**Background**
Small packing firms wrap cartons and trays loosely in film on an L-sealer, then need the film shrunk tight. We want a heat shrink tunnel with a mesh conveyor to stand after the sealer. Planned volume is 300 a year, at a works cost of no more than 3,500 euros.

We build packaging machines. We cut, fold, weld, machine and paint metal in house, and buy castings, mouldings, springs, plating, rubber, textiles, insulation, motors and controls from regular suppliers.

**Goals**
- Take packs up to 350 mm wide and 300 mm high. The densest weighs 25 kg on a base 200 mm long and 300 mm wide; the belt never carries more than 25 kg.
- Run at any speed up to at least 9 m/min, with at least 8 s in the hot chamber at top speed.
- Hold the air at 150 to 165 °C, and be ready within 20 minutes.
- For flat packs, let the opening be reduced to 70 mm above the belt.
- Deliver packs with the film set firm enough to handle.
- Let one fitter change a heating element within an hour, with the conveyor left in place.

**Constraints**
- The sealer delivers at 760 mm above the floor; the belt must match within 10 mm.
- Largest size 2500 x 750 x 1450 mm. Mass up to 220 kg, moved on its own wheels.
- Supply: 380 V, three phases and neutral, 50 Hz, from a wall isolator fused at 40 A. No phase may draw over 32 A.
- Dry indoor use, eight hours a day, 5 to 35 °C.
- Outer surfaces within reach stay below 70 °C with 165 °C air.
- A hand-reset limit, independent of the temperature control, cuts the heat before the returning air reaches 300 °C, even if a blower stops.
- Electrical equipment to IEC 60204-1.

**Design reasoning**

**What the packs demand**

1. **The chamber is 1.5 m long.** I aim for a top speed of 10 m/min, or 167 mm/s. Eight seconds then need 1.33 m. A 1.2 m chamber would give only 7.2 s. The hood is 1510 mm long and gives 9.1 s.

2. **Heat comes from below, and only the roof moves.** Blowers and heaters in the roof would be the usual alternative. But the roof must come down for flat packs, and would carry some 17 kg of motors, wheels and heaters with their cables. I put them in a tub under the belt. The hood is then a plain insulated shell of about 36 kg.

3. **The hood is set by hand.** A fixed roof would leave an opening 334 mm high over a flat pack, nearly five times the 70 mm asked for. A motor lift would work, but its cost is hard to justify for a setting that changes between batches. Slotted strips at the hood's four corners clamp to the rails with one M6 screw each. The hood drops 278 mm, to 56 mm above the belt. Cloth curtains close both ends; the infeed one is slit so that its middle swings between the side guides.

**Moving the heat**

4. **There are two air loops.** Each 160 mm blower wheel draws air down through a screen and throws it between two scroll vanes, across finned heaters. The air rises through 192 jets of 10 mm. I estimate 450 m³/h a loop, or 8 m/s in the jets (0.125 m³/s over 0.0151 m²), still to be tested.

5. **Twelve heaters of 1300 W give 15.6 kW.** Warming roughly 60 kg of belt and hot sheet by 140 K takes 60 x 0.5 x 140 = 4200 kJ, under five minutes at full power; the rest covers losses and packs. Four stars of three load each phase with 4 x 5.9 = 23.6 A. Motors and controls add 4.7 A to one phase, making 28.3 A.

6. **Heaters leave sideways.** If they lifted out upward, belt and hood would have to come off first. Instead three heaters hang on a plate over a port in the hot pan, and slide out through the tub's far wall.

7. **Each loop has its own limit.** A 260 °C phial stands beside each outer heater bank. Both limits act on a second contactor, so a welded control contactor can't keep the heat on.

**A belt that works in the oven**

8. **The mesh hangs between two edge chains.** A plain mesh on a friction drum is cheaper, but needs steering and tension. The 08B chains are driven by 14-tooth sprockets and can't wander.

9. **Two runners carry the middle of the mesh.** A 200 mm pack rests on about 16 rods, so 25 kg puts 15 N on each. A 3 mm rod spanning 408 mm would see about 370 N/mm², well past the yield of stainless 304. The runners cut the longest span to about 120 mm, and the stress to about 35 N/mm². The empty mesh clears them by 0.5 mm.

10. **The drive is a 60 W gearmotor at 56 rpm.** 56 x 14 x 12.7 mm gives 9.96 m/min. The belt weighs 21 kg; with 25 kg on it and friction of 0.3, the pull is 135 N. At a 28.5 mm radius that is 3.9 N m, against 7.4 N m rated. Such a motor gives less torque when slowed, so its maker's curve has to show 3.9 N m at the lowest speed too, or a stronger one is needed. An 06B chain links motor and shaft one to one.

**Hot sheets in a cool frame**

11. **Whatever gets hot may grow.** A chain track has its farthest screw 1080 mm from its fixed one, and grows 1080 x 0.000012 x 140 = 1.8 mm there. Its slots leave 3 mm each way under shoulder screws. The air pan is also fast at its middle and slides elsewhere.

12. **Wool and board separate oven and paint.** The rails have 30 mm of glass wool, the hood 20 mm, and the tub 20 mm of fibre board. Along the chamber the rail lips are cut away, except for tabs under the track screws.

**Cooling, stand and controls**

13. **Two 200 mm fans hang on a bridge past the exit.** It slides 282 mm down to follow the packs, and the fan housing tilts up to 20° so that it blows away from the chamber.

14. **Cabinet, tub and rails are one weldment.** The legs bolt on. Shared by four castors, 220 kg puts 55 kg on each. If the machine rocks on two of them, each takes 110 kg, or 123 kg with a 25 kg pack on the belt. Castors for 80 kg would be overloaded then, so these are rated for 125 kg, with wheels 32 mm wide. The machine still needs a level floor, so that it doesn't rock.

**How the pieces are made**

- Frame, hood shell and outer covers: DC01 sheet of 1 to 2 mm, with S235 for thicker plates, laser cut and folded. At 300 a year this needs no press tools. It asks for straight bends, reliefs and laps for welding. Powder coat follows welding, with threads and earth points masked.
- Tracks, runners and bearers: folded S235, blackened, since chain and heat would ruin paint.
- Pan, decks and bank plates: DX51D with an aluminium coat. Vanes and heater rests, nearest the fins: stainless 430.
- Return funnels: spun, being round.
- Shafts and sprockets: C45, turned; key seats and teeth are milled, and hubs with keys are broached.
- Pads round the pan: fibre board, sawn or routed.
- Bought: heaters, blower motors and wheels, gearmotor, belt, bearings, fans, castors, wool, seals and switchgear.

**Order of assembly**

1. Weld and coat the stand; bolt on legs and castors.
2. Lay in boards and air pan. Bolt the blowers in from below, then fit the decks.
3. Line the rails; fit tracks, bearers, runners and guides. Slide in both shaft units.
4. Fit gearmotor, drive chain and cover; thread and tension the belt.
5. Slide in the heater banks. Wire the open cabinet, fit the control panel, and close the covers.
6. Build hood and bridge aside, and mount them.
7. Test earthing, insulation, rotation and hot running.

**Check against the brief**

- Pack width 350: met, 406 mm between the guides.
- Pack height 300: met, with 331 mm under the curtain bar and 310 mm under the fans at their full tilt of 20°. Uprights 25 mm shorter would leave only 285 mm there.
- 25 kg: met by calculation for the drive at top speed, and for the rods over the runners. Over the last 50 mm before each shaft there are no runners, and the rods span the full width, where the densest pack would bend them: missed there. The runners must reach on over both shafts, at the infeed with ends that move with the axle, since it slides 40 mm to tension the belt; the stiffness of their free ends has to be worked out.
- Speed and time: met at the top, 9.96 m/min for 9 and 9.1 s for 8; low speeds under full load await the motor's curve.
- Air temperature and 20-minute warm-up: to be tested.
- Opening of 70 mm: met, 56 mm under the roof and 53 mm under the curtain bars.
- Film set at the exit: to be tested.
- Heater change within an hour: missed with the hood low, else to be tested. It needs 450 mm of room behind the machine, and the hood at its top. If the hood stands low it covers the ports, and the fitter needs a second person to raise it. Gas springs must carry the hood, so that one person can set it, with a catch that holds it if they lose gas; their force has to be worked out.
- Belt height: met, 761 mm for 760 ± 10.
- Size: met, 2211 x 670 x 1305 mm over screw heads, within 2500 x 750 x 1450. The control box may add no more than 80 mm to the width.
- Mass: met without the changes still to come, to be added up again with them. Adding up the pieces gives about 195 kg, which leaves 25 kg for those changes.
- Supply: met, 28.3 A on the fullest phase, where 32 A are allowed.
- Indoor use, eight hours a day at 5 to 35 °C: not shown; cabinet and motor temperatures have to be measured over a full day in a 35 °C room.
- Surfaces below 70 °C: missed at the belt's open ends, where I estimate that the chains are still above 100 °C. Covers with an air gap must keep hands off them, with lead-ins for packs that run close to the guides. The mesh has to be measured, but can't be covered, as the packs lie on it: if it is over 70 °C, it needs guards along its sides and hot-surface signs, and what stays within reach at the packs' way in and out has to be settled with the buyer. Elsewhere to be tested; I estimate up to 63 °C below the hood's guard.
- Limit below 300 °C: set at 260 °C; the trip with a stopped blower is to be tested.
- IEC 60204-1: missed by breaker and controls, some 0.45 m up where it asks for 0.6 m; the rest to be assessed. There is no separate emergency stop; the main breaker cuts all three phases. Breaker and controls must move to a box at the infeed, above 0.6 m and clear of the hood, with an emergency stop for heat and all motors.
- Cost: not costed; it has to be added up, changes included, against the 3,500 euros. Press-tool-free sheet, the hand-set hood and bought units serve it.

Some weak spots remain. With the hood at its lowest, its guard hangs in front of the breaker and the upper controls. Setting the hood takes two people. These two stand only until the changes above are made. No timer keeps the blowers running after the heat is off, so the operator must do it. A run-on relay must take this over. Covers need a tool but have no interlocks.

The model below doesn't yet have the runners over the shafts, the gas springs with their catch, the covers and guards at the belt's ends, the run-on relay, or the control box with its emergency stop. All of them hold up its release.

design.py (build123d, millimetres) builds the pieces and their assembly, and ends with product, the parts list, where each made piece names the folder of its shop programs. Its other words: bodies: what moves as one, the first standing still; joins: how the copies of a body hold; joints: a tree, each at 0 in the pose drawn; after: joints that move first; holds_by: the pair that keeps a setting, or hand, or load; lifts_off: kept on by its weight, or free to be pulled out; loose: taken away before the rest moves; stops: copies that meet at the end of a range; couples: gears, screws, belts and cables; order: each copy with the way it comes from, and how far; show: about six seconds of the product at work; comes_out: pulls right out; in_place: wound, tied or threaded where it sits; limbs: a latch, tab or flap that bends as part of its piece; carries: the load of its use; yearly: how many are made in a year; spec: the ratings, loads, sizes and flows of such a product; drives: what moves each axis; tools: tool points with their payload; harnesses: wires and cables with their ends, holds and runs, cut to length. Part 1 of 7:

FILE: design.py
"""Heat shrink tunnel with a chain-edged mesh conveyor, a hood that is set in height, and a cooling bridge.

Packs run toward -x. The controls face -y ("near"); the gearmotor hangs on the far rail.
"""
import math

from build123d import *
from build123d.topology import SkipClean


X, Y, Z = Vector(1, 0, 0), Vector(0, 1, 0), Vector(0, 0, 1)
SIDES = (-1, 1)
CUT = Mode.SUBTRACT

# ---- Sheet gauges, holes and fasteners
LINER, THIN, SHEET, STOUT, PLATE = 0.8, 1, 1.5, 2, 3
CLEAR = {3: 3.4, 4: 4.5, 5: 5.5, 6: 6.6, 8: 9, 12: 13}
CLINCH = {4: (5.4, 7.9, 2), 5: (6.4, 8.7, 2), 6: (8.7, 11, 4)}  # hole, body, height
PILOT = 3.2  # for 4.2 tapping screws
STANDOFF = 7.1  # hole and body of an M5 clinch standoff
WASHER, TOOTHED_WASHER, WAVE_WASHER, LOCK_WASHER, CONICAL_WASHER, BUSH_WASHER = 1.6, 0.7, 0.5, 0.5, 2, 1

# ---- Cabinet
CAB_L, CAB_W, CAB_H, CAB_Z = 1466, 520, 196, 361
CAB_FLANGE, CAB_RETURN, CAB_END_W = 25, 39, 456
BAY_L, BAY_DEPTH = 500, 4.5  # the control panel lies so deep between the two front sheets
BAY_RETURN, BAY_Y = 14, BAY_DEPTH + SHEET - CAB_W / 2
CAB_FLOOR_L, FLOOR_W = 520, 512
FLOOR_PANEL_X, FLOOR_PANEL_L = BAY_L / 2, 478
FLOOR_SCREWS = [(x, s * 246) for x in (20, 310) for s in SIDES] + [(469, s * 90) for s in SIDES]
VENT_L, VENT_W, VENT_PITCH = 60, 5, 14
BAY_VENT_Y = -205
HATCH_L, HATCH_H, HATCH_Z, HATCH_LAP = 220, 120, 476, 18  # an opening in the back under each bank of heaters
HATCH_SCREW_X = (HATCH_L + HATCH_LAP) / 2
CAB_FAN_AT, CAB_FAN_SQUARE, CAB_FAN_H, CAB_FAN_BORE = (-130, 60), 120, 38, 114
CAB_FAN_HOLES = [(a * 52.5, b * 52.5) for a in SIDES for b in SIDES]
MAINS_GLAND, MAINS_THREAD = (0, 450), 32  # y, z in the infeed end
MOTOR_GLAND, FAN_SOCKET = (150, 520), (190, 520)  # y, z in the exit end
SOCKET_THREAD, SOCKET_H, SOCKET_BACK = 16, 12, 12

# ---- Legs and castors
LEG_Z, LEG_H, LEG_LAP = 95, 294, 28
LEG_TOP, LEG_FOOT = (148, 138), (104, 96)  # along x, along y
LEG_RETURN = (68, 14)  # at the foot, at the top
LEG_BOLTS_X, LEG_BOLTS_Y, LEG_BOLT_Z = (62, 131), (53, 122), 374
LEG_X, LEG_Y = CAB_L / 2 + STOUT, CAB_W / 2 + STOUT
FLOOR_NOTCH = (LEG_X - LEG_TOP[0] - FLOOR_PANEL_X - 3, LEG_Y - LEG_TOP[1] - 3)  # where a floor panel clears a leg
FLOOR_CORNER = (FLOOR_PANEL_L - FLOOR_NOTCH[0] - THIN, FLOOR_W / 2 - FLOOR_NOTCH[1] - THIN)
FOOT_PLATE, CASTOR_INSET = 5, (51, 39)
WHEEL_D, WHEEL_W, CASTOR_TRAIL, CASTOR_TURN = 75, 32, 26, 215

# ---- Tub
TUB_L, TUB_W, TUB_H, TUB_NOSE, TUB_FLANGE = 1500, 534, 119, 122, 30
TUB_Z = CAB_Z + CAB_H
TUB_FLOOR_Z = TUB_Z + SHEET
TUB_BEND, TUB_END_FLANGE = 3, 14

# ---- Hot air loop
HOOD_WOOL, RAIL_WOOL, BOARD = 20, 30, 20
GROWTH = 3  # room at each end of the pan and the liners, which grow 1.5 there
PAN_L, PAN_W, PAN_H, PAN_LIP, PAN_BEND, PAN_END_BEND = 1430, 428, 92, 36, 3, 1
OVEN_X = TUB_L / 2 - TUB_END_FLANGE
PAN_POST, PAN_POST_Y, PAN_WASHER, PAN_SHOULDER = 22, 168, 1, (7, 1)
PAN_Z = TUB_Z + PAN_POST + PAN_WASHER
DECK_L, DECK_W = 713, 384
DECK_Z = PAN_Z + PAN_H
DECK_SCREWS = [(x, s * 185) for x in (-330, 0, 330) for s in SIDES]
JET_D, JET_PITCH, JET_ROWS = 10, 22, 16
SCREEN_HOLE, SCREEN_PITCH = 10, 13
FUNNEL_THROAT, FUNNEL_FLOOR, FUNNEL_MOUTH, FUNNEL_RIM = 124, 140, 190, 220
BLOWER_XS = [s * PAN_L / 4 for s in SIDES]
BLOWER_D, BLOWER_H, BLOWER_Z, BLOWER_SHAFT, BLOWER_HUB = 160, 50, 590, 12, 28
BLOWER_FLAT, BLOWER_SET_Z, BLOWER_SHOULDER = 5, 15, 14
BLOWER_GAP = 5  # a funnel ends so far above its wheel, so that no shift sideways brings them together
FUNNEL_H = DECK_Z - BLOWER_Z - BLOWER_H - BLOWER_GAP
BLOWER_FLANGE, BLOWER_CIRCLE, BLOWER_SPIGOT = 8, 115, 95  # IEC flange FF115
BLOWER_BOLTS = [(a * BLOWER_CIRCLE / math.sqrt(8), b * BLOWER_CIRCLE / math.sqrt(8)) for a in SIDES for b in SIDES]
BLOWER_PLATE_Z, BLOWER_HOLE, SHIELD_D = TUB_Z - PLATE, 186, 182
SHIELD_POST = PAN_Z - THIN - BLOWER_PLATE_Z
SHIELD_POSTS = [place for s in SIDES for place in ((s * 60, 0), (0, s * 60))]
BANK_OFFSET, HEATER_REACH, HEATER_SPAN, HEATER_TUBE = 222, 382, 38, 12
FIN_D, FIN_START, FIN_PITCH, FINS = 28, 86, 10, 27
BANK_XS, HEATER_PITCH = [x + s * BANK_OFFSET for x in BLOWER_XS for s in SIDES], 2 * HEATER_SPAN  # a bank has one heater on each phase
BANK_BUSHES = [(k * HEATER_PITCH + s * HEATER_SPAN / 2, 0) for k in (-1, 0, 1) for s in SIDES]
# Each bank hangs on a plate over a port in the pan's far wall, and is drawn out with it through a port in the tub
BANK_PLATE, PAN_PORT, BANK_PLAY, PORT_LUG = (256, 70), (224, 55), 3, (30, 20)
BANK_SCREWS = [(a * 120, b * 27) for a in SIDES for b in SIDES]
PORT_L, PORT_H, PORT_SCREW = BANK_PLATE[0] + 2 * BANK_PLAY + PORT_LUG[0], BANK_PLATE[1] + 2 * BANK_PLAY, 8  # the covers' screws, from a port's ends
TUB_PORTS = [(BANK_XS[0], PORT_L), (BANK_XS[3], PORT_L), (0, PORT_L + 2 * BANK_XS[2])]  # middle and length; the inner banks share one
HEATER_Z = TUB_FLOOR_Z + BOARD + PORT_H / 2
LEAD_Y, LEAD_GROMMET, PORT_VENT_X = 244.5, (15, 12), 45  # in the tub's floor under each bank: the leads' grommet (hole, bore) between two vents
HEATER_SEAT, HEATER_STUD, HEATER_REST_Y = 27, 38, -145  # the terminal's seat and tip lie so far under the bush's seat
STAR_BAR, STAR_BAR_W, STAR_BAR_OFFSET = 1, 10, 16
RING_LUG, RING_LUG_L, LUG_WASHER, LUG_NUT = 0.8, 16, 0.8, 3.2
BARRELS, BARREL_SINK = {2.5: 2.3, 4: 3.6, 10: 4.5}, 0.2  # DIN 46234: the bore for each wire size
VANE_R, VANE_H, VANE_CENTRE, VANE_ARC = 105, 81, (-4, 20), 130
VANE_TAIL, VANE_FOOT = (24, 60), 14  # straight at the tongue and at the outlet
NUT_PLATE, NUT_PLATE_HOLE, NUT_PLATE_Y = (106, 24, 8), 40, 106
# The sensors stand in the scrolls' outlets, in the tunnel's air before it is heated again; each loop has its limit ahead of its outer bank
SCROLL_OUTLET = (88, 110)
PROBE_AT = (BLOWER_XS[0] + SCROLL_OUTLET[0], -SCROLL_OUTLET[1])
PHIALS_AT = [(x + s * SCROLL_OUTLET[0], -s * SCROLL_OUTLET[1]) for x, s in zip(BLOWER_XS, SIDES)]
SENSORS_AT = [PROBE_AT, *PHIALS_AT]
SENSOR_STEM, SENSOR_NIPPLE, SENSOR_SEAL = 6, 10, 22
LIMIT_CASE, LIMIT_BUSH, LIMIT_Z = (40, 34, 30), 10, 400  # the reset buttons lie below the hood's guard at its lowest
PAN_POSTS = [(x, s * PAN_POST_Y) for x in (0, *BLOWER_XS) for s in SIDES]  # the pan is fast on the first two, and slides on the others

# ---- Rails
RAIL_X0, RAIL_L, RAIL_H, RAIL_W, RAIL_LIP, RAIL_BEND = -1257, 2200, 107, 50, 17, 4  # length over the caps
RAIL_X1 = RAIL_X0 + RAIL_L
RAIL_Z = TUB_Z + TUB_H
RAIL_TOP = RAIL_Z + RAIL_H
RAIL_OUT = TUB_W / 2
RAIL_IN = RAIL_OUT - RAIL_W
RAIL_MID = RAIL_OUT - RAIL_W / 2
LIP_SCREW, LIP_NUT = 44.5, 43.5  # above and below the rail's middle
CAP_SCREW_Y, CAP_SCREW_Z, LUG_H = 16, 46.5, 12
CROSS_BAR_X, CROSS_BAR, CROSS_BAR_R, CROSS_BAR_L = -1077, 20, 3, TUB_W - 2 * SHEET
CROSS_BAR_Z, CROSS_BAR_VENT = RAIL_Z - CROSS_BAR / 2, 4
FAN_CABLE_AT = [(-1145, RAIL_MID), (-1139, 245), (-1134, 247)]  # in the rail's top; in its bottom and the motor box, away from the drive chain
FAN_LOOP_R, FAN_LOOP_Z = 50, 565  # the spare cable hangs under the motor box, and sinks 130 as the bridge is lowered
CABLE_BUSH, GLAND_HOLE = (22.2, 19), 12.5  # the bush's hole, and its bore, which the bridge's plug passes
MOTOR_CABLE = 6.5
RAIL_CLIP_XS, RAIL_CLIP_Y, CLIP_REACH = (-1000, -925), 251, 15
CLIP_BORES = [(CLIP_REACH + s * (MOTOR_CABLE + 1) / 2, MOTOR_CABLE / 2 + 1.6) for s in SIDES]  # for the bridge's cable and the gearmotor's
RAIL_TAB, RAIL_COVER_XS, COVER_WOOL = 24, (-720, 756), (36, 10)  # along the chamber

# ---- Conveyor. Chains to ISO 606: pitch, roller, inner width, plate height, plate thickness
CHAIN_08B = (12.7, 8.51, 7.75, 11.8, 1.6)
CHAIN_06B = (9.525, 6.35, 5.72, 8.2, 1.3)
TEETH = 14
BELT_TOOTH, DRIVE_TOOTH = 7.2, 5.3
BELT_SPAN, DRIVE_SPAN = 166, 9  # pitches between the shafts
BELT_PITCH = CHAIN_08B[0]
BELT_R = BELT_PITCH / 2 / math.sin(math.pi / TEETH)
SHAFT_X, SHAFT_Z = -1214, RAIL_Z + RAIL_H / 2
IDLER_X = SHAFT_X + BELT_SPAN * BELT_PITCH
CHAIN_Y = 204
MESH_WIRE, MESH_ROD, MESH_LEAD, MESH_TURNS, ROD_HEAD = 1.6, 3, 12.7, 30, (5, 1)
MESH_REACH = (MESH_ROD + MESH_WIRE) / 2 + 0.2  # from a rod's axis to the wire's
BELT_TOP = SHAFT_Z + BELT_R + MESH_REACH + MESH_WIRE / 2
SHAFT_BAR, SHAFT_D, JOURNAL_D, SHAFT_END, AXLE_END = 22, 20, 15, 252, 254
PRESS, PUSH, SLIP = 0.01, -0.01, -0.02  # on a shaft's diameter: a turning inner ring, a standing one, a keyed hub
UNDERCUT, LEAD, CENTRE_HOLE = (2, 0.25), 0.5, 3  # width and depth at a bearing's shoulder; chamfer of bores and shoulders; depth of the 60 degree cone
BELT_HUB_D, BELT_HUB_L, DRIVE_HUB_D, DRIVE_HUB_L = 36, 24, 30, 19  # lengths with the teeth
BELT_HUB_Y = CHAIN_Y + BELT_TOOTH / 2 - BELT_HUB_L
DRIVE_HUB_Y = 232
DRIVE_CHAIN_Y = DRIVE_HUB_Y + DRIVE_HUB_L - DRIVE_TOOTH / 2
SET_SCREW_AT = 7  # from the hub's end
KEYS = {20: (6, 3.5, 2.8), 15: (5, 3, 2.3)}  # DIN 6885: width, depth in shaft, in hub
BELT_KEY, DRIVE_KEY, MOTOR_KEY = 20, 16, 25  # lengths
BELT_KEY_Y, DRIVE_KEY_Y, MOTOR_KEY_Y = BELT_HUB_Y + BELT_HUB_L / 2, DRIVE_HUB_Y + DRIVE_HUB_L / 2, SHAFT_END - 2 - MOTOR_KEY / 2
SHAFT_KEYS = [(SHAFT_D, s * BELT_KEY_Y, BELT_KEY) for s in SIDES] + [(JOURNAL_D, DRIVE_KEY_Y, DRIVE_KEY)]
BEARING_6202, BEARING_6002 = (15, 21.4, 35, 11), (15, 20.4, 32, 9)  # bore, inner ring, outside, width
HOUSING_D, HOUSING_L, HOUSING_BORE, HOUSING_CIRCLE, HOUSING_THREAD = 54, 14, 29, 45, 9
FLOAT, IDLER_PLAY = 2, 0.6  # each way, of the near drive bearing in its housing and of the idlers: room for the welded frame's width
IDLER_HUB_D, IDLER_LIP, IDLER_BORE, IDLER_SEAT = 40, 4.5, 28, BEARING_6002[2] - 0.02
HOUSING_SCREWS = [(HOUSING_CIRCLE / 2 * math.cos(math.radians(a)), HOUSING_CIRCLE / 2 * math.sin(math.radians(a))) for a in (60, 180, 300)]
HOUSING_SINK = 2.24 * 3  # ISO 10642 M3
BEARING_PLATE_SCREWS = [(x, s * LIP_NUT) for x in (-32, -1) for s in SIDES]
TAKE_UP_SCREWS = [(x, s * LIP_NUT) for x in (-28, 28) for s in SIDES]
TAKE_UP = (-14, 26)  # it tightens by 1.2% of the centres, twice what a pair of links takes out
TRACK_X0, TRACK_L, TRACK_W, TRACK_HOOK, TRACK_BEND = -1160, 2000, 22, 10, 3
RAMP_L, RAMP_W, RAMP_R, RAMP_ANGLE = 6, 16, 15, 25
TRACK_SCREWS = [10 + 180 * k for k in range(12)]
RETURN_SCREWS = [10, 70, TRACK_L - 70, TRACK_L - 10]
TRACK_ANCHOR, TRACK_SLOT, TRACK_SHOULDER = TRACK_SCREWS[6], (12, 6), (5.5, 2)  # fast on one screw; the others leave 3 each way for up to 1.8 of growth
TRACK_Z, RETURN_Z = BELT_R - CHAIN_08B[3] / 2, -BELT_R - CHAIN_08B[3] / 2  # from the shafts' height
TRACK_X = TRACK_X0 + TRACK_L / 2
RUNNER_Y, RUNNER_H, RUNNER_FOOT, RUNNER_GAP = 56, 15.5, 20, 0.5  # the empty mesh runs clear of the runners, and a pack presses it onto them
RUNNER_Z, RUNNER_SCREW_Y = BELT_R - MESH_REACH - MESH_WIRE / 2 - RUNNER_GAP, RUNNER_Y - 13
BEARER_W, BEARER_H, BEARER_TAB = 26, 22, 22
BEARER_XS = [TRACK_X + k * 470 for k in range(-2, 3)]
BEARER_Z = RUNNER_Z - RUNNER_H
BEARER_SCREWS = [(s * 26, -14) for s in SIDES]  # x and z in each end, from the middle of its top
RAIL_LINER_LAP, PAN_SEAL = 10, 10  # down beside the air pan, on a tape of this width

PACK, PACK_X = (200, 280, 120), 870  # a pack at the infeed

# ---- Gearmotor and its box
MOTOR_X, MOTOR_Y, MOTOR_SQUARE, MOTOR_L, MOTOR_OFFSET, MOTOR_EAR = -1186, 214, 90, 202, 18, 12
OUTPUT_Z = SHAFT_Z - math.sqrt((DRIVE_SPAN * CHAIN_06B[0]) ** 2 - (MOTOR_X - SHAFT_X) ** 2)
MOTOR_Z = OUTPUT_Z - MOTOR_OFFSET
MOTOR_SLIDE = (-6, 2)  # in its slots; downward it takes up 3.7% of the chain's length
MOTOR_BOLTS = [(a * 55, b * 18) for a in SIDES for b in SIDES]
MOTOR_COWL_D = 105  # over its corners
MOTOR_TERMINALS = 80  # from the motor's axis to its terminal box's lid
BOX_L, BOX_H = 142, 96
COVER_SCREWS = [(s * 40, z) for s in SIDES for z in (12, 9 - BOX_H)]  # from the box's top
OUTPUT_RPM = 1400 / 25
BELT_SPEED = OUTPUT_RPM / 60 * TEETH * BELT_PITCH

# ---- Hood
HOOD_X, HOOD_L, HOOD_W, HOOD_Z, HOOD_H, HOOD_R = 5, 1510, 590, 755, 374, 12
GROOVE_DEPTH, GROOVE_PITCH, GROOVE_Y, RIDGE_H = 11, 90, 152, 13  # the flanks slope at 45 degrees
GROOVE_BEND, EDGE_BEND = 6, 4  # rounder, so that all bends go into one sheet
GROOVE_ZS = [89 + k * GROOVE_PITCH for k in range(3)]
HOOD_IN, ROOF_H, LINER_BEND, SKIRT_RETURN = 271, 340, 3, 13
HOOD_WOOL_L, HOOD_SEAL = HOOD_L - 2 * STOUT, (20, 10)
HOOD_PLAY = 1  # between each height strip and its rail, until the screws draw the hood's springy walls in
LINER_SCREWS, LINER_SCREW_Y = (-700, -420, -140, 140, 420, 700), 287
STRIP_Y, STRIP_W, STRIP_H, STRIP_SLOT_X = RAIL_OUT + HOOD_PLAY, 37, 337, 20
STRIP_HOLES, STRIP_SLOT_Z, STRIP_SLOT_L, STRIP_SLOT_PITCH, STRIP_SLOTS, SLOT_W = (15, 46), 80, 40, 49, 5, 7
HOOD_DROP = STRIP_SLOT_Z + (STRIP_SLOTS - 1) * STRIP_SLOT_PITCH + STRIP_SLOT_L / 2 - 3 - STRIP_HOLES[0]
HOOD_SCREW_XS = [HOOD_X + s * (HOOD_L / 2 + STRIP_SLOT_X) for s in SIDES]
HOOD_SCREW_Z = HOOD_Z + STRIP_HOLES[0]
REST_L, REST_FOOT, REST_Y = 24, 22, 226
REST_H = HOOD_Z + ROOF_H - HOOD_DROP - RAIL_TOP
REST_XS = [-737, 830]
GUIDE_LUG_XS, GUIDE_LUG_Y, GUIDE_LUG_LAP = [-205, 335], RAIL_IN - SHEET - PLATE, 16  # none stands where the infeed curtain swings
SEAL_H = 16
GUIDE_H, GUIDE_NUT, GUIDE_Z = 20, 4.7, 19  # its middle lies so far above the rail
GUIDE_THIN_NUT, GUIDE_SLEEVE, GUIDE_SLOT = 2.5, (5.3, 8, PLATE + 1), (16, 8.5)  # 4 each way for 3 of growth
GUIDE_Y, GUIDE_FLARE, GUIDE_ANGLE = 203, 40, 20  # its face; the lead-in at the infeed
GUARD_L, GUARD_H, GUARD_LIP, GUARD_BEND, GUARD_Y, GUARD_Z = 1494, 95, 11, 2, 331, 770
CROSS_L, CROSS_H, CROSS_ARM, CROSS_PITCH, CROSS_ROW, CROSS_GROUP, CROSS_GROUPS = 14, 10.5, 3, 18.5, 13.7, 66, 22
GUARD_SCREW_X = (CROSS_GROUPS - 1) * CROSS_GROUP / 2 - CROSS_PITCH
GUARD_TUBE, GUARD_SPACER = (10, 2), GUARD_Y - THIN - HOOD_W / 2
GUARD_RIB_PITCH, GUARD_RIB_ROOT = 5 * CROSS_GROUP, (-12, 42)  # the root's ends, from the guard's middle
CURTAIN_W, CURTAIN_DROP, CURTAIN_BELLY, CLOTH = 516, 338, 48, 1
CURTAIN_SLIT = 10
BAR_L, BAR_H, BAR_Z, BAR_SCREW_Y = 538, 25, 1105, 263

# ---- Cooling bridge
BRIDGE_X, BRIDGE_Z, BRIDGE_LEAN, BRIDGE_DROP = -992, 728, 4.5, 282
UPRIGHT_W, UPRIGHT_FOOT, UPRIGHT_TOP, UPRIGHT_RIB, UPRIGHT_RIB_TOP, UPRIGHT_SLOT = 134, 18, 497, 25, 351, 34
UPRIGHT, UPRIGHT_RELIEF = 2.5, 10
PIVOT_H, TILT, TILT_ARM = 482, 20, 51  # so high that a pack of 300 passes under the fans at full tilt
FAN_BOX_X, FAN_BOX_L, FAN_BOX_TOP, FAN_BOX_H = -25.5, 348, 25, 120  # from the pivot
FAN_BOX_FACE, FAN_BOX_SIDE, FAN_BOX_LIP = 234, 125, 16
FAN_SQUARE, FAN_H, FAN_BORE, FAN_FLANGE, FAN_Y = 200, 60, 190, 5, 108
FAN_HOLES = [(a * 85, b * 85) for a in SIDES for b in SIDES]
GUARD_WIRE = 2
LID_SCREWS = [(a * (FAN_BOX_L / 2 - 10), b * (FAN_BOX_FACE / 2 - 14)) for a in SIDES for b in SIDES]
LID_SCREWS += [(a * (FAN_BOX_SIDE / 2 - 14), b * (RAIL_OUT - 10)) for a in SIDES for b in SIDES]
FAN_CABLE_HOLE = (-58, RAIL_MID)
FAN_GLAND_BACK, FAN_GLAND_SLANT = 34, 45  # the gland stands so far behind the floor's hole, and aims through it
FAN_STRIP_AT, FAN_STRIP, FAN_STRIP_FEET, FAN_EARTH = (138, 0), (40, 30, 22), [(s * 12, 0) for s in SIDES], (155, -80)
BRIDGE_SCREW_XS = [BRIDGE_X + s * UPRIGHT_SLOT / math.cos(math.radians(BRIDGE_LEAN)) for s in SIDES]
BRIDGE = Pos(BRIDGE_X, 0, BRIDGE_Z) * Rot(0, -BRIDGE_LEAN, 0)
PIVOT = (BRIDGE * Pos(UPRIGHT_SLOT, 0, PIVOT_H)).position
FAN_BOX = Pos(PIVOT) * Rot(0, TILT, 0) * Pos(FAN_BOX_X, 0, FAN_BOX_TOP - FAN_BOX_H)  # the middle of its underside
TILT_SCREWS = [(-FAN_BOX_X - k * TILT_ARM, FAN_BOX_H - FAN_BOX_TOP - k * TILT_ARM) for k in (0, 1)]
BRIDGE_UP, FAN_UP, FAN_ALONG = Plane(BRIDGE).z_dir, Plane(FAN_BOX).z_dir, Plane(FAN_BOX).x_dir

# ---- Controls: x, z
PANEL_L, PANEL_H, PANEL_Z, PANEL_SCREW_X, PANEL_SCREW_Z = BAY_L - 2, CAB_H - 2, CAB_Z + CAB_H / 2, 235, 455
PANEL_Y = BAY_Y - SHEET
WINDOW_L, WINDOW_H = 450, 156
FASCIA_AT, FASCIA_L, FASCIA_H, FASCIA = (-66, 439), 146, 100, 0.5
FASCIA_Y = PANEL_Y - FASCIA
CONTROLLER_AT, CONTROLLER_CUTOUT = (-102, 445), 45.3  # meter 48 cutout
KNOB_AT, KNOB_D, KNOB_SKIRT, POT_BUSH = (-52, 461), 16, 23, 10
POT_FLAT, KNOB_SET_Z = 1.5, 14
ROCKERS_AT, ROCKER_CUTOUT = [(-19, 463), (-19, 419), (-56, 419)], (22, 28)  # conveyor, blowers, heat
BREAKER_AT, BREAKER_W, BREAKER_NOSE, BREAKER_RAIL_Y = (110, 454), 54, 45, PANEL_Y + 64
TOGGLE_AXIS = (-8, 56)  # below the breaker's middle, ahead of its rail
ELECTRIC_Y, ELECTRIC_L, ELECTRIC_H = BAY_Y + 150, 460, 178
DIN_W, DIN_H, DIN_LONG, DIN_SHORT, DIN_Z = 35, 7.5, 430, 90, 453  # DIN rail 35 x 7.5
SAFETY_X, CONTACTOR_X, CONTACTOR_POLE, FUSE_X, SPEED_X, TERMINAL_W, SUPPLY_TERMINAL_W = 42, 185, 14, 10, -30, 6, 12
TERMINAL_WAYS = ["PE"] * 5 + ["panel"] * 6 + ["N"] * 5 + ["blowers"] * 3 + ["fans"] * 2 + ["limits out", "limits back"]
TERMINAL_XS = {name: [-195 + TERMINAL_W * k for k, way in enumerate(TERMINAL_WAYS) if way == name] for name in TERMINAL_WAYS}
SPLITTER_AT, SPLITTER_W, SPLITTER_H, DIN_BACK = (BANK_XS[2], 150, 450), 27, 66, 130  # the heaters' distribution blocks face a hatch
DUCT_L, DUCT_W, DUCT_H, DUCT_WALL, DUCT_OFFSET, DUCT_RIVET_X = 430, 25, 40, 1.5, 74, 175
DUCT_PITCH, DUCT_SLOT = 12, 6
EARTH_AT, PANEL_EARTH_AT, SUPPLY_EARTH_AT, STUD_FLANGE = (-218, 498), (-205, 510), (450, 410), 0.8

# ---- Clamps and sockets. Each clamp's mouth lies so far across and up from its device's middle, and so far out from its rail or panel
MOUTH = 3  # a ferrule's collar sinks so deep into it
POLES = {f"{2 * k + 1 + (s < 0)}": (k - 1, s) for k in range(3) for s in SIDES}  # 1, 3, 5 above and 2, 4, 6 below
BREAKER_CLAMPS = {name: (k * BREAKER_W / 3, s * 40, 23) for name, (k, s) in POLES.items()}
SUPPLY_CLAMPS = {"in": (0, 28, 23), "control": (0, 28, 9), "out": (0, -28, 23)}
CONTACTOR_CLAMPS = {**{name: (k * CONTACTOR_POLE, s * 40, 50) for name, (k, s) in POLES.items()},
                    **{f"{name}b": (k * CONTACTOR_POLE, s * 40, 40) for name, (k, s) in POLES.items()}, "A1": (-15, 40, 12), "A2": (15, 40, 12)}  # two boxes to a pole
FUSE_CLAMPS = {"1": (0, -39, 18), "2": (0, 39, 18)}
MOTOR_CORES = {"U1": "black", "U2": "white", "Z": "red", "T1": "grey", "T2": "violet"}  # common, main and capacitor windings; tachometer
SPEED_CLAMPS = {"L": (-20, 35, 10), "N": (-10, 35, 10), **{name: (10 * (k - 2), -35, 10) for k, name in enumerate(MOTOR_CORES)}}
TERMINAL_CLAMPS = {name: {f"{k + 1}{row}": ((k - (len(xs) - 1) / 2) * TERMINAL_W, s * 22, 14) for k in range(len(xs)) for row, s in zip("ba", SIDES) if s > 0 or name != "panel"}
                   for name, xs in TERMINAL_XS.items()}  # a above, b below
SPLITTER_CLAMPS = {"in": (0, -SPLITTER_H / 2, 27.5), **{f"{k + 1}": (6 * (1.5 - k), SPLITTER_H / 2, 27.5) for k in range(4)}}
CONTROLLER_CLAMPS = {**{name: (8 * k - 12, 20, -75) for k, name in enumerate(("L", "N", "COM", "NO"))}, "TC+": (-12, -20, -75), "TC-": (-4, -20, -75)}
FAN_STRIP_CLAMPS = {f"{pole}{k + 1}": (12 * (n - 1), s * FAN_STRIP[1] / 2, z) for n, pole in enumerate(("L", "N", "PE"))
                    for k, (s, z) in enumerate((s, z) for z in (7, 16) for s in SIDES)}
SWITCH_BLADES, SWITCH_DEPTH = {"1": (-5.5, 6), "2": (-5.5, -6), "4": (5.5, 6), "5": (5.5, -6)}, 20  # 1 closes on 2, and 4 on 5; the lamp lies between 2 and 5
LIMIT_BLADES, BLADE = {"1": (0, -8), "2": (0, 8)}, (6.3, 0.8, 8)  # DIN 46244 tabs
POT_LUGS = {f"{k + 1}": (6 * (k - 1), 20, -8) for k in range(3)}
SOCKET_CLAMPS = {"1": (-3.5, -2), "2": (3.5, -2), "3": (0, 4)}  # in the back of the bridge's socket: live, neutral, earth
PANEL_SOCKET, SPEED_SOCKET = (0, -8, 34), (0, 24, 52)  # their mouths
BLOWER_OUTLET, MOTOR_OUTLET = (0, -74, -139), (MOTOR_TERMINALS + 12, -100, 0)  # where each motor's own cable leaves its gland
TIE_SEAT, TIE_BRIDGE = 5, (36, 16, 8)  # a tied bundle lies so far off the sheet; a bridge's length, span and width


# ======================================================================== Features

def block(xs, ys, zs, mode=Mode.ADD):
    """A box between two values on each axis."""
    with Locations([tuple(sum(pair) / 2 for pair in (xs, ys, zs))]):
        Box(*(abs(b - a) for a, b in (xs, ys, zs)), mode=mode)


def rounds(axis, places, d, span, mode=Mode.ADD):
    """Cylinders along X, Y or Z over span; places are their other two coordinates, in the order x, y, z."""
    k = (X, Y, Z).index(axis)
    with Locations([Plane((*p[:k], sum(span) / 2, *p[k:]), z_dir=axis).location for p in places]):
        Cylinder(d / 2, abs(span[1] - span[0]), mode=mode)


def holes(axis, places, d, span):
    rounds(axis, places, d, span, CUT)


def disc(d, z0, z1, mode=Mode.ADD):
    rounds(Z, [(0, 0)], d, (z0, z1), mode)


def hexagon(flats, z0, z1, mode=Mode.ADD):
    with BuildSketch(Plane.XY.offset(z0)) as outline:
        RegularPolygon(flats / 2, 6, major_radius=False)
    extrude(outline.sketch, z1 - z0, mode=mode)


def outline(corners, radius=0):
    """A flat face through corners, which radius rounds."""
    face = Face(Wire.make_polygon([Vector(*c) for c in corners]))
    return face.fillet_2d(radius, face.vertices()) if radius else face


def folded(corners, t, bend=None):
    """The section of folded sheet. One face runs through corners and the metal lies on its left. The inside radius is a corner's third number, or bend, or t."""
    points = [Vector(*c[:2]) for c in corners]
    ways = [(b - a).normalized() for a, b in zip(points, points[1:])]
    edges = [Edge.make_line(points[k], points[k] + Z.cross(ways[k]) * t) for k in (0, -1)]
    for depth in (0, t):
        last = points[0] + Z.cross(ways[0]) * depth
        for corner, point, a, b in zip(corners[1:], points[1:], ways, ways[1:]):
            turn = math.atan2(a.cross(b).Z, a.dot(b))
            radius = math.copysign((*corner, bend or t)[2] + t * (turn > 0), turn)
            centre = point - a * radius * math.tan(turn / 2) + Z.cross(a) * radius
            start, middle, end = (centre + Z.cross(way) * (depth - radius) for way in (a, (a + b).normalized(), b))
            if (start - last).length > 1e-6:
                edges.append(Edge.make_line(last, start))
            edges.append(Edge.make_three_point_arc(start, middle, end))
            last = end
        edges.append(Edge.make_line(last, points[-1] + Z.cross(ways[-1]) * depth))
    return Face(Wire.combine(edges)[0])


def flange(a, b, out, up, t, high, high_b=None, corner=0):
    """Folds a flange square toward up, with inside radius t, on the edge a-b of a flat's inner face. out leaves the flat; high is over the outside."""
    a, b = Vector(a), Vector(b)
    middle = (out - up).normalized()
    arcs = [Edge.make_three_point_arc(*(a + up * t + way * r for way in (-up, middle, out))) for r in (t, 2 * t)]
    ends = [Edge.make_line(arcs[0] @ k, arcs[1] @ k) for k in (0, 1)]
    extrude(Face(Wire.combine(arcs + ends)[0]), (b - a).length, dir=(b - a).normalized())
    root = (out + up) * t
    leaf = outline([a + root, b + root, b + root + up * ((high_b or high) - 2 * t), a + root + up * (high - 2 * t)])
    if corner:
        leaf = leaf.fillet_2d(corner, leaf.vertices().sort_by(Axis((0, 0, 0), up))[2:])
    extrude(leaf, t, dir=out)


def turned(profile):
    """Revolves a half section, given as (diameter, z), about the z axis."""
    revolve(Plane.XZ * outline([(d / 2, z) for d, z in profile]), Axis.Z)


def blades(places, z):
    """Tabs for push-on receptacles, under a face at z."""
    with Locations([(x, y, z - BLADE[2] / 2) for x, y in places.values()]):
        Box(*BLADE)


def mouths(clamps, d):
    """The funnels through which wires enter a device's clamps."""
    for x, y, z in clamps.values():
        holes(Y, [(x, z)], d, (y - math.copysign(MOUTH, y), y))


def slab(length, width, thick):
    with BuildPart() as piece:
        block((-length / 2, length / 2), (-width / 2, width / 2), (0, thick))
    return piece.part


def rounded_plate(length, width, radius, thick):
    with BuildPart() as piece:
        with BuildSketch():
            RectangleRounded(length, width, radius)
        extrude(amount=thick)
    return piece.part


def ring(bore, outside, length):
    with BuildPart() as piece:
        disc(outside, 0, length)
        disc(bore, 0, length, CUT)
    return piece.part


def other_hand(part, about=Plane.XZ):
    with BuildPart() as piece:
        add(part)
        mirror(about=about, mode=Mode.REPLACE)
    return piece.part


# ======================================================================== Cabinet and legs

def cabinet_side(start, first_return):
    """A wall from x = start to the cabinet's end. Origin: on the outer face's lower edge, at the cabinet's middle; the inside is toward +y."""
    bend = 2 * SHEET
    left, right = start + bend, CAB_L / 2 - SHEET - bend
    with BuildPart() as side:
        block((left, right), (0, SHEET), (bend, CAB_H - bend))
        for z, out in ((bend, -Z), (CAB_H - bend, Z)):
            flange((left + SHEET, SHEET, z), (right - SHEET, SHEET, z), out, Y, SHEET, CAB_FLANGE)
        for x, out, high in ((left, -X, first_return), (right, X, CAB_RETURN)):
            flange((x, SHEET, bend + SHEET), (x, SHEET, CAB_H - bend - SHEET), out, Y, SHEET, high)
        holes(Y, [(s * (LEG_X - x), LEG_BOLT_Z - CAB_Z) for s in SIDES for x in LEG_BOLTS_X], CLEAR[8], (0, SHEET))
        holes(Z, [(s * (FLOOR_PANEL_X + x), CAB_W / 2 - y) for s in SIDES for x, y in FLOOR_SCREWS[1:4:2]], PILOT, (0, SHEET))
    return side.part


def make_cabinet_right_front():
    return cabinet_side(BAY_L / 2, BAY_RETURN)


def make_cabinet_left_front():
    return other_hand(make_cabinet_right_front(), Plane.YZ)


def make_panel_frame():
    """Joins the two front sheets and carries the control panel. Origin: the middle of its face"""
    half, deep = CAB_H / 2, CAB_FLANGE - BAY_DEPTH - SHEET
    with BuildPart() as frame:
        extrude(Plane.YZ * folded([(deep, half), (0, half), (0, -half), (deep, -half)], SHEET), BAY_L / 2, both=True)
        with BuildSketch(Plane.XZ):
            RectangleRounded(WINDOW_L, WINDOW_H, 6)
        extrude(amount=-SHEET, mode=CUT)
        holes(Y, [(s * PANEL_SCREW_X, PANEL_SCREW_Z - PANEL_Z) for s in SIDES], PILOT, (0, SHEET))
    return frame.part


def make_cabinet_back():
    """Its openings reach the wiring; the limits stand between them and are reset from outside. Notches in its top pass the heaters' leads and cooling air"""
    high = HATCH_Z - CAB_Z
    with BuildPart() as back:
        add(cabinet_side(SHEET - CAB_L / 2, CAB_RETURN))
        with BuildSketch(Plane.XZ), Locations([(x, high) for x in BANK_XS]):
            RectangleRounded(HATCH_L, HATCH_H, 6)
        extrude(amount=-SHEET, mode=CUT)
        holes(Y, [(x + s * HATCH_SCREW_X, high) for x in BANK_XS for s in SIDES], PILOT, (0, SHEET))
        holes(Y, [(x, LIMIT_Z - CAB_Z) for x in BLOWER_XS], LIMIT_BUSH + 0.5, (0, SHEET))
        with BuildSketch(Plane.XY.offset(CAB_H)), Locations([(x, CAB_FLANGE) for x in BANK_XS]):
            RectangleRounded(2 * PORT_VENT_X + VENT_L + 10, 2 * (CAB_FLANGE - 7), 3)
        extrude(amount=-SHEET, mode=CUT)
    return back.part


def make_hatch():
    """The cabinet's cooling air leaves through its slots"""
    with BuildPart() as hatch:
        with BuildSketch():
            RectangleRounded(HATCH_L + 2 * HATCH_LAP, HATCH_H + 2 * HATCH_LAP, 4)
            with GridLocations(VENT_PITCH, 0, 14, 1):
                SlotOverall(VENT_L, VENT_W, rotation=90, mode=CUT)
        extrude(amount=THIN)
        holes(Z, [(s * HATCH_SCREW_X, 0) for s in SIDES], CLEAR[5], (0, THIN))
    return hatch.part

def cabinet_end(entries):
    """Origin: the middle of the outer face's lower edge; the inside is toward +x."""
    half, bend = CAB_W / 2 - CAB_RETURN - 2, 2 * SHEET
    with BuildPart() as end:
        block((0, SHEET), (-CAB_END_W / 2, CAB_END_W / 2), (bend, CAB_H - bend))
        for z, out in ((bend, -Z), (CAB_H - bend, Z)):
            flange((SHEET, -half, z), (SHEET, half, z), out, X, SHEET, CAB_FLANGE)
        holes(X, [(s * (LEG_Y - y), LEG_BOLT_Z - CAB_Z) for s in SIDES for y in LEG_BOLTS_Y], CLEAR[8], (0, SHEET))
        for (y, z), d in entries.items():
            holes(X, [(y, z - CAB_Z)], d, (0, SHEET))
        holes(Z, [(CAB_L / 2 - FLOOR_PANEL_X - x, y) for x, y in FLOOR_SCREWS[4:]], PILOT, (0, SHEET))
    return end.part


def make_cabinet_exit_end():
    return cabinet_end({MOTOR_GLAND: GLAND_HOLE, FAN_SOCKET: SOCKET_THREAD + 0.5})


def make_cabinet_infeed_end():
    return cabinet_end({MAINS_GLAND: MAINS_THREAD + 0.5})


def make_cabinet_floor():
    """Lies on the flanges of panel frame and back, carries the switchgear, and is the cabinet fan's inlet grille"""
    with BuildPart() as floor:
        block((-CAB_FLOOR_L / 2, CAB_FLOOR_L / 2), (BAY_Y + 10, FLOOR_W / 2 - 10), (0, SHEET))
        with BuildSketch():
            with Locations((FASCIA_AT[0], BAY_VENT_Y)), GridLocations(VENT_PITCH, 0, 17, 1):
                SlotOverall(VENT_L, VENT_W, rotation=90)
            with Locations(CAB_FAN_AT), GridLocations(VENT_W + 3, CAB_FAN_BORE / 2, 12, 2):
                SlotOverall(CAB_FAN_BORE / 2 - 4, VENT_W, rotation=90)
            with Locations(CAB_FAN_AT), Locations(CAB_FAN_HOLES):
                Circle(CLEAR[4] / 2)
        extrude(amount=SHEET, mode=CUT)
    return floor.part


def make_floor_panel():
    """Comes off downward between the legs, and lets a blower out with its wheel. Origin: the middle of its inner edge"""
    notch_x, notch_y = FLOOR_NOTCH
    half = [(0, FLOOR_W / 2), (notch_x, FLOOR_W / 2), (notch_x, notch_y), (FLOOR_PANEL_L, notch_y)]
    with BuildPart() as panel:
        extrude(outline(half + [(x, -y) for x, y in half[::-1]], 3), THIN, dir=Z)
        with BuildSketch(), Locations((BLOWER_XS[1] - FLOOR_PANEL_X, 0)), GridLocations(VENT_PITCH, VENT_L + 10, 12, 3):
            SlotOverall(VENT_L, VENT_W, rotation=90)
        extrude(amount=THIN, mode=CUT)
        holes(Z, FLOOR_SCREWS, CLEAR[4], (0, THIN))
    return panel.part


def make_floor_corner():
    """Closes the cabinet over a leg, where a hand would reach the wiring"""
    return rounded_plate(*FLOOR_CORNER, 3, THIN)


def make_left_leg():
    """Origin: the foot of the outer corner. Both faces taper, and each has a return that widens toward the foot."""
    t, knee, toe = STOUT, LEG_H - LEG_LAP, FOOT_PLATE + 1
    with BuildPart() as leg:
        extrude(folded([(0, LEG_TOP[1]), (0, 0), (LEG_TOP[0], 0)], t), LEG_H, dir=Z)
        for along, inward, top, foot in zip((X, Y), (Y, X), LEG_TOP, LEG_FOOT):
            low, high = along * (foot - 2 * t), along * (top - 2 * t) + Z * knee
            extrude(outline([low, along * top, along * top + Z * knee, high]), t, dir=inward, mode=CUT)
            slant = (high - low).normalized()
            out = along * slant.Z - Z * slant.dot(along)
            flange(low + slant * toe + inward * t, high - slant * 2 * t + inward * t, out, inward, t, *(w + 2 * t for w in LEG_RETURN))
        holes(Y, [(x, LEG_BOLT_Z - LEG_Z) for x in LEG_BOLTS_X], CLEAR[8], (0, t))
        holes(X, [(y, LEG_BOLT_Z - LEG_Z) for y in LEG_BOLTS_Y], CLEAR[8], (0, t))
    return leg.part


def make_right_leg():
    return other_hand(make_left_leg())


def make_foot_plate():
    """Origin: the leg's outer corner, in the plate's middle plane."""
    with BuildPart() as plate:
        with BuildSketch(), Locations((LEG_FOOT[0] / 2, LEG_FOOT[1] / 2)):
            RectangleRounded(LEG_FOOT[0] - 2 * STOUT, LEG_FOOT[1] - 2 * STOUT, 6)
        extrude(amount=FOOT_PLATE / 2, both=True)
        holes(Z, [CASTOR_INSET], CLEAR[12], (-FOOT_PLATE, FOOT_PLATE))
    return plate.part


def make_castor_stem():
    """The castor's stem and forks have their origin on the floor, under the stem. M12 stem, spanner flats, upper race and king pin."""
    with BuildPart() as stem:
        disc(12, LEG_Z - 14, LEG_Z + 20)
        hexagon(19, LEG_Z - 5, LEG_Z)
        disc(48, LEG_Z - 9, LEG_Z - 5)
        disc(24, LEG_Z - 16, LEG_Z - 14)
    return stem.part


def make_castor_fork():
    cheek, axle = WHEEL_W / 2 + 2.5, (CASTOR_TRAIL, WHEEL_D / 2)
    with BuildPart() as fork:
        with BuildSketch(Plane.XZ):
            Polygon((-20, LEG_Z - 12), (axle[0] - 9, axle[1] - 6), (axle[0] + 11, axle[1]), (20, LEG_Z - 12), align=None)
            with Locations(axle):
                Circle(11.5)
        extrude(amount=cheek + 2.5, both=True)
        block((-50, 50), (-cheek, cheek), (0, LEG_Z), CUT)
        disc(56, LEG_Z - 13.9, LEG_Z - 9)
        disc(12.2, LEG_Z - 14, LEG_Z, CUT)
        rounds(Y, [axle], 8, (-cheek - 5, cheek + 11))
        for s in SIDES:
            with BuildSketch(Plane.XZ.offset(s * (cheek + 2.5))), Locations(axle):
                RegularPolygon(7.5, 6)
            extrude(amount=s * 6)
    return fork.part


def make_brake_castor_fork():
    with BuildPart() as fork:
        add(make_castor_fork())
        with BuildSketch(Plane.XZ.offset(-WHEEL_W / 2 - 5)), Locations((CASTOR_TRAIL, WHEEL_D / 2)):
            SlotOverall(56, 22)
        extrude(amount=-2)
        with Locations((CASTOR_TRAIL, WHEEL_W / 2 + 13, WHEEL_D / 2)), GridLocations(38, 0, 2, 1):
            Box(14, 14, 2)  # treads of the side brake
    return fork.part


def make_castor_wheel():
    with BuildPart() as wheel:
        rounds(Y, [(0, 0)], WHEEL_D, (-WHEEL_W / 2, WHEEL_W / 2))
        fillet(wheel.edges().filter_by(GeomType.CIRCLE), 10)  # a crowned tread
        for s in SIDES:
            holes(Y, [(0, 0)], WHEEL_D - 22, (s * (WHEEL_W / 2 - 4), s * WHEEL_W))
        rounds(Y, [(0, 0)], 20, (-WHEEL_W / 2 - 2.3, WHEEL_W / 2 + 2.3))
        holes(Y, [(0, 0)], 8.1, (-WHEEL_W, WHEEL_W))
    return wheel.part


# ======================================================================== Tub and hot air loop

BLOWER_SHAFTS = [(x, 0) for x in BLOWER_XS]
DECK_NUTS = [(x + u, v) for x in BLOWER_XS for u, v in DECK_SCREWS]
NUT_PLATES_AT = [(x, s * NUT_PLATE_Y) for x in BLOWER_XS for s in SIDES]
BLOWER_FIXINGS = [(x + s * NUT_PLATE_HOLE, y) for x, y in NUT_PLATES_AT for s in SIDES]
BANK_NUTS = [(x + u, HEATER_Z + v) for x in BANK_XS for u, v in BANK_SCREWS]


def make_tub():
    """Origin: the middle of the underside. The sides run on as gussets under the rails at the exit."""
    half, lip = TUB_W / 2, TUB_W / 2 - TUB_FLANGE
    knee, bend = -TUB_L / 2, TUB_BEND + SHEET
    gusset = [(knee, bend), (knee, TUB_H - bend - SHEET), (knee - SHEET, TUB_H - bend - SHEET), (knee - SHEET, TUB_H),
              (knee - TUB_NOSE, TUB_H), (knee - bend * TUB_NOSE / TUB_H, bend)]
    with BuildPart() as tub:
        section = folded([(-lip, TUB_H), (-half, TUB_H), (-half, 0), (half, 0), (half, TUB_H), (lip, TUB_H)], SHEET, TUB_BEND)
        extrude(Plane.YZ * section, TUB_L / 2, both=True)
        for s in SIDES:
            extrude(Plane.XZ.offset(s * half) * outline(gusset), SHEET, dir=Y * s)
        with BuildSketch(Plane.XZ.offset(-half)):  # the heaters' ports
            for x, long in TUB_PORTS:
                with Locations((x, HEATER_Z - TUB_Z)):
                    RectangleRounded(long, PORT_H, 2)
        extrude(amount=SHEET, mode=CUT)
        with BuildSketch(), Locations([(x, LEAD_Y) for x in BANK_XS]):
            Circle(LEAD_GROMMET[0] / 2)
            with GridLocations(2 * PORT_VENT_X, 0, 2, 1):
                SlotOverall(VENT_L, VENT_W)
        extrude(amount=SHEET, mode=CUT)
        holes(Z, BLOWER_SHAFTS, BLOWER_HOLE, (0, SHEET))
        holes(Z, BLOWER_FIXINGS + SENSORS_AT, CLEAR[8], (0, SHEET))
        holes(Z, PAN_POSTS, STANDOFF, (0, SHEET))
    return tub.part


def make_tub_slope():
    """Origin: the middle of the tub's lower edge at the exit. Its top closes the wedge under the belt."""
    half = TUB_W / 2 - SHEET
    with BuildPart() as slope:
        section = folded([(TUB_END_FLANGE, TUB_H), (-TUB_NOSE, TUB_H), (-SHEET * TUB_NOSE / TUB_H, SHEET), (TUB_END_FLANGE, SHEET)], SHEET)
        extrude(Plane.XZ * section, half, both=True)
        with Locations([Plane((0, s * half, 0), x_dir=Y, z_dir=(TUB_H, 0, TUB_NOSE)).location for s in SIDES]):
            Box(2 * TUB_BEND + 1, 24, 30, mode=CUT)  # clears the tub's bends
        for s in SIDES:
            block((-2, TUB_END_FLANGE), (s * (half - TUB_FLANGE), s * half), (TUB_H - 5, TUB_H), CUT)
    return slope.part


def make_tub_end():
    """Origin: the middle of the tub's lower edge at the infeed."""
    half, lip = TUB_W / 2 - SHEET, TUB_W / 2 - TUB_FLANGE - 2
    with BuildPart() as end:
        block((-SHEET, 0), (-half, half), (SHEET, TUB_H - 2 * SHEET))
        fillet(end.edges().filter_by(Axis.X), TUB_BEND + 0.5)
        flange((-SHEET, -lip, TUB_H - 2 * SHEET), (-SHEET, lip, TUB_H - 2 * SHEET), Z, -X, SHEET, TUB_END_FLANGE)
    return end.part


def make_port_lug():
    """Welded behind the end of a port in the tub, and tapped M4 for its cover. The port lies toward -x"""
    with BuildPart() as lug:
        add(rounded_plate(*PORT_LUG, 3, PLATE))
        holes(Z, [(-PORT_SCREW, 0)], 4, (0, PLATE))
    return lug.part


def port_cover(port):
    """Lies flush in the tub's wall, where the hood passes. The cabinet's air cools the terminals behind it and leaves by its slots. Origin: the middle of its back"""
    half, lip = PORT_H / 2 - 1 - THIN, 9
    with BuildPart() as cover:
        extrude(Plane.YZ * folded([(-half, -lip), (-half, 0), (half, 0), (half, -lip)], THIN), port / 2 - 1, both=True)
        with BuildSketch(), Locations((0, half - 10)), GridLocations(VENT_L, 0, int(port // VENT_L), 1):
            SlotOverall(VENT_L - 10, 2.5)
        extrude(amount=THIN, mode=CUT)
        holes(Z, [(s * (port / 2 - PORT_SCREW), 0) for s in SIDES], CLEAR[4], (0, THIN))
    return cover.part


def make_outer_port_cover():
    return port_cover(PORT_L)


def make_middle_port_cover():
    return port_cover(TUB_PORTS[2][1])


def make_nut_plate():
    """Welded on the tub's floor and tapped M8, for a blower's plate"""
    with BuildPart() as plate:
        with BuildSketch():
            RectangleRounded(*NUT_PLATE[:2], 5)
        extrude(amount=NUT_PLATE[2])
        holes(Z, [(s * NUT_PLATE_HOLE, 0) for s in SIDES], 8, (0, NUT_PLATE[2]))
    return plate.part


def make_blower_plate():
    """Carries motor, wheel and heat shield, which come down out of the tub as one; its bore centres the spigot of flange FF115. Origin: on the shaft, in its underside"""
    wide, ear = BLOWER_HOLE / 2 + 5, (NUT_PLATE_HOLE + 14, NUT_PLATE_Y + 14)
    half = [(ear[0], -ear[1]), (wide, -30), (wide, 30), ear]
    with BuildPart() as plate:
        extrude(outline(half + [(-x, -y) for x, y in half], 10), PLATE, dir=Z)
        holes(Z, BLOWER_BOLTS + [(a * NUT_PLATE_HOLE, b * NUT_PLATE_Y) for a in SIDES for b in SIDES], CLEAR[8], (0, PLATE))
        holes(Z, SHIELD_POSTS, STANDOFF, (0, PLATE))
        disc(BLOWER_SPIGOT + 0.3, 0, PLATE, CUT)
    return plate.part


def make_heat_shield():
    """Bears on the pan's underside all round the wheel's hole, and shuts it; the pan slides on it as it grows"""
    with BuildPart() as cap:
        add(ring(BLOWER_SHOULDER + 3, SHIELD_D, THIN))
        holes(Z, SHIELD_POSTS, CLEAR[5], (0, THIN))
    return cap.part


def mirrored(corners):
    """A closed outline from its half at +y."""
    return [(x, -y) for x, y in corners] + corners[::-1]


# The pads round the pan are fibre board of the body-soluble kind (AES), which can be sawn and routed as glass wool can't
# The pan, its shields and its seals shut them off from the blown air and the tunnel. Those along the tub meet at its middle
PAD_L, PAD_W, PAD_Y, PAD_CORNER, POST_HOLE = OVEN_X - 1, 2 * RAIL_IN - 2, RAIL_IN + THIN, 6, 14
FLOOR_PAD_HOLES = {d: sorted({(abs(x), y) for x, y in places}) for d, places in ((SENSOR_SEAL, SENSORS_AT), (POST_HOLE, PAN_POSTS))}
WINDOW_QUARTER = [(BLOWER_HOLE / 2, 38), (NUT_PLATE[0] / 2 + 2, 77), (NUT_PLATE[0] / 2 + 2, NUT_PLATE_Y + NUT_PLATE[1] / 2 + 2)]
FLOOR_PAD_WINDOW = mirrored([(BLOWER_XS[1] + s * x, y) for s in SIDES for x, y in WINDOW_QUARTER[::-s]])
BLOWER_PAD_HOLES = {2 * BLOWER_SHAFT: [(0, 0)], 20: BLOWER_BOLTS, POST_HOLE: SHIELD_POSTS}
BANK_PAD_HOLES, BANK_PAD_CORNER = {30: BANK_BUSHES}, 25  # room for a socket, and for the plate's screws
SIDE_PAD, END_PAD = (PAD_L, TUB_H - 2 * SHEET), (PAN_W, DECK_Z - SHEET - TUB_FLOOR_Z - BOARD)
BANK_ROOM = BANK_PLATE[0] + 2 * BANK_PLAY
PIER_PAD, CORNER_PAD, STRIP_PAD = (2 * BANK_OFFSET - BANK_ROOM, PORT_H), (PAD_L - BANK_XS[3] - BANK_ROOM / 2, PORT_H), (PAD_L, BOARD)  # round the banks


def make_blower_insulation():
    with BuildPart() as pad:
        disc(SHIELD_D, 0, BOARD)
        for d, places in BLOWER_PAD_HOLES.items():
            holes(Z, places, d, (0, BOARD))
    return pad.part


def make_floor_insulation():
    """The half toward the infeed; the other is turned over."""
    with BuildPart() as pad:
        block((0, PAD_L), (-PAD_W / 2, PAD_W / 2), (0, BOARD))
        extrude(outline(FLOOR_PAD_WINDOW, PAD_CORNER), BOARD, dir=Z, mode=CUT)
        for d, places in FLOOR_PAD_HOLES.items():
            holes(Z, places, d, (0, BOARD))
    return pad.part


def make_side_insulation():
    return slab(*SIDE_PAD, BOARD)


def make_end_insulation():
    return slab(*END_PAD, BOARD)


def make_pier_insulation():
    return slab(*PIER_PAD, BOARD)


def make_corner_insulation():
    return slab(*CORNER_PAD, BOARD)


def make_strip_insulation():
    return slab(*STRIP_PAD, BOARD)


def make_bank_insulation():
    with BuildPart() as pad:
        add(slab(*BANK_PLATE, BOARD))
        chamfer(pad.edges().filter_by(Axis.Z), BANK_PAD_CORNER)
        for d, places in BANK_PAD_HOLES.items():
            holes(Z, places, d, (0, BOARD))
    return pad.part


def wool_strip(wide, thick, corner):
    """As long as the chamber, with its edges pressed round by the sheet's bends. Origin: the middle of a face"""
    with BuildPart() as pad:
        with BuildSketch(Plane.YZ), Locations((0, thick / 2)):
            RectangleRounded(wide, thick, corner)
        extrude(amount=PAD_L, both=True)
    return pad.part


def make_rail_insulation():
    """Lines a rail's web."""
    return wool_strip(RAIL_H - 2 * STOUT, RAIL_WOOL, RAIL_BEND + 1)
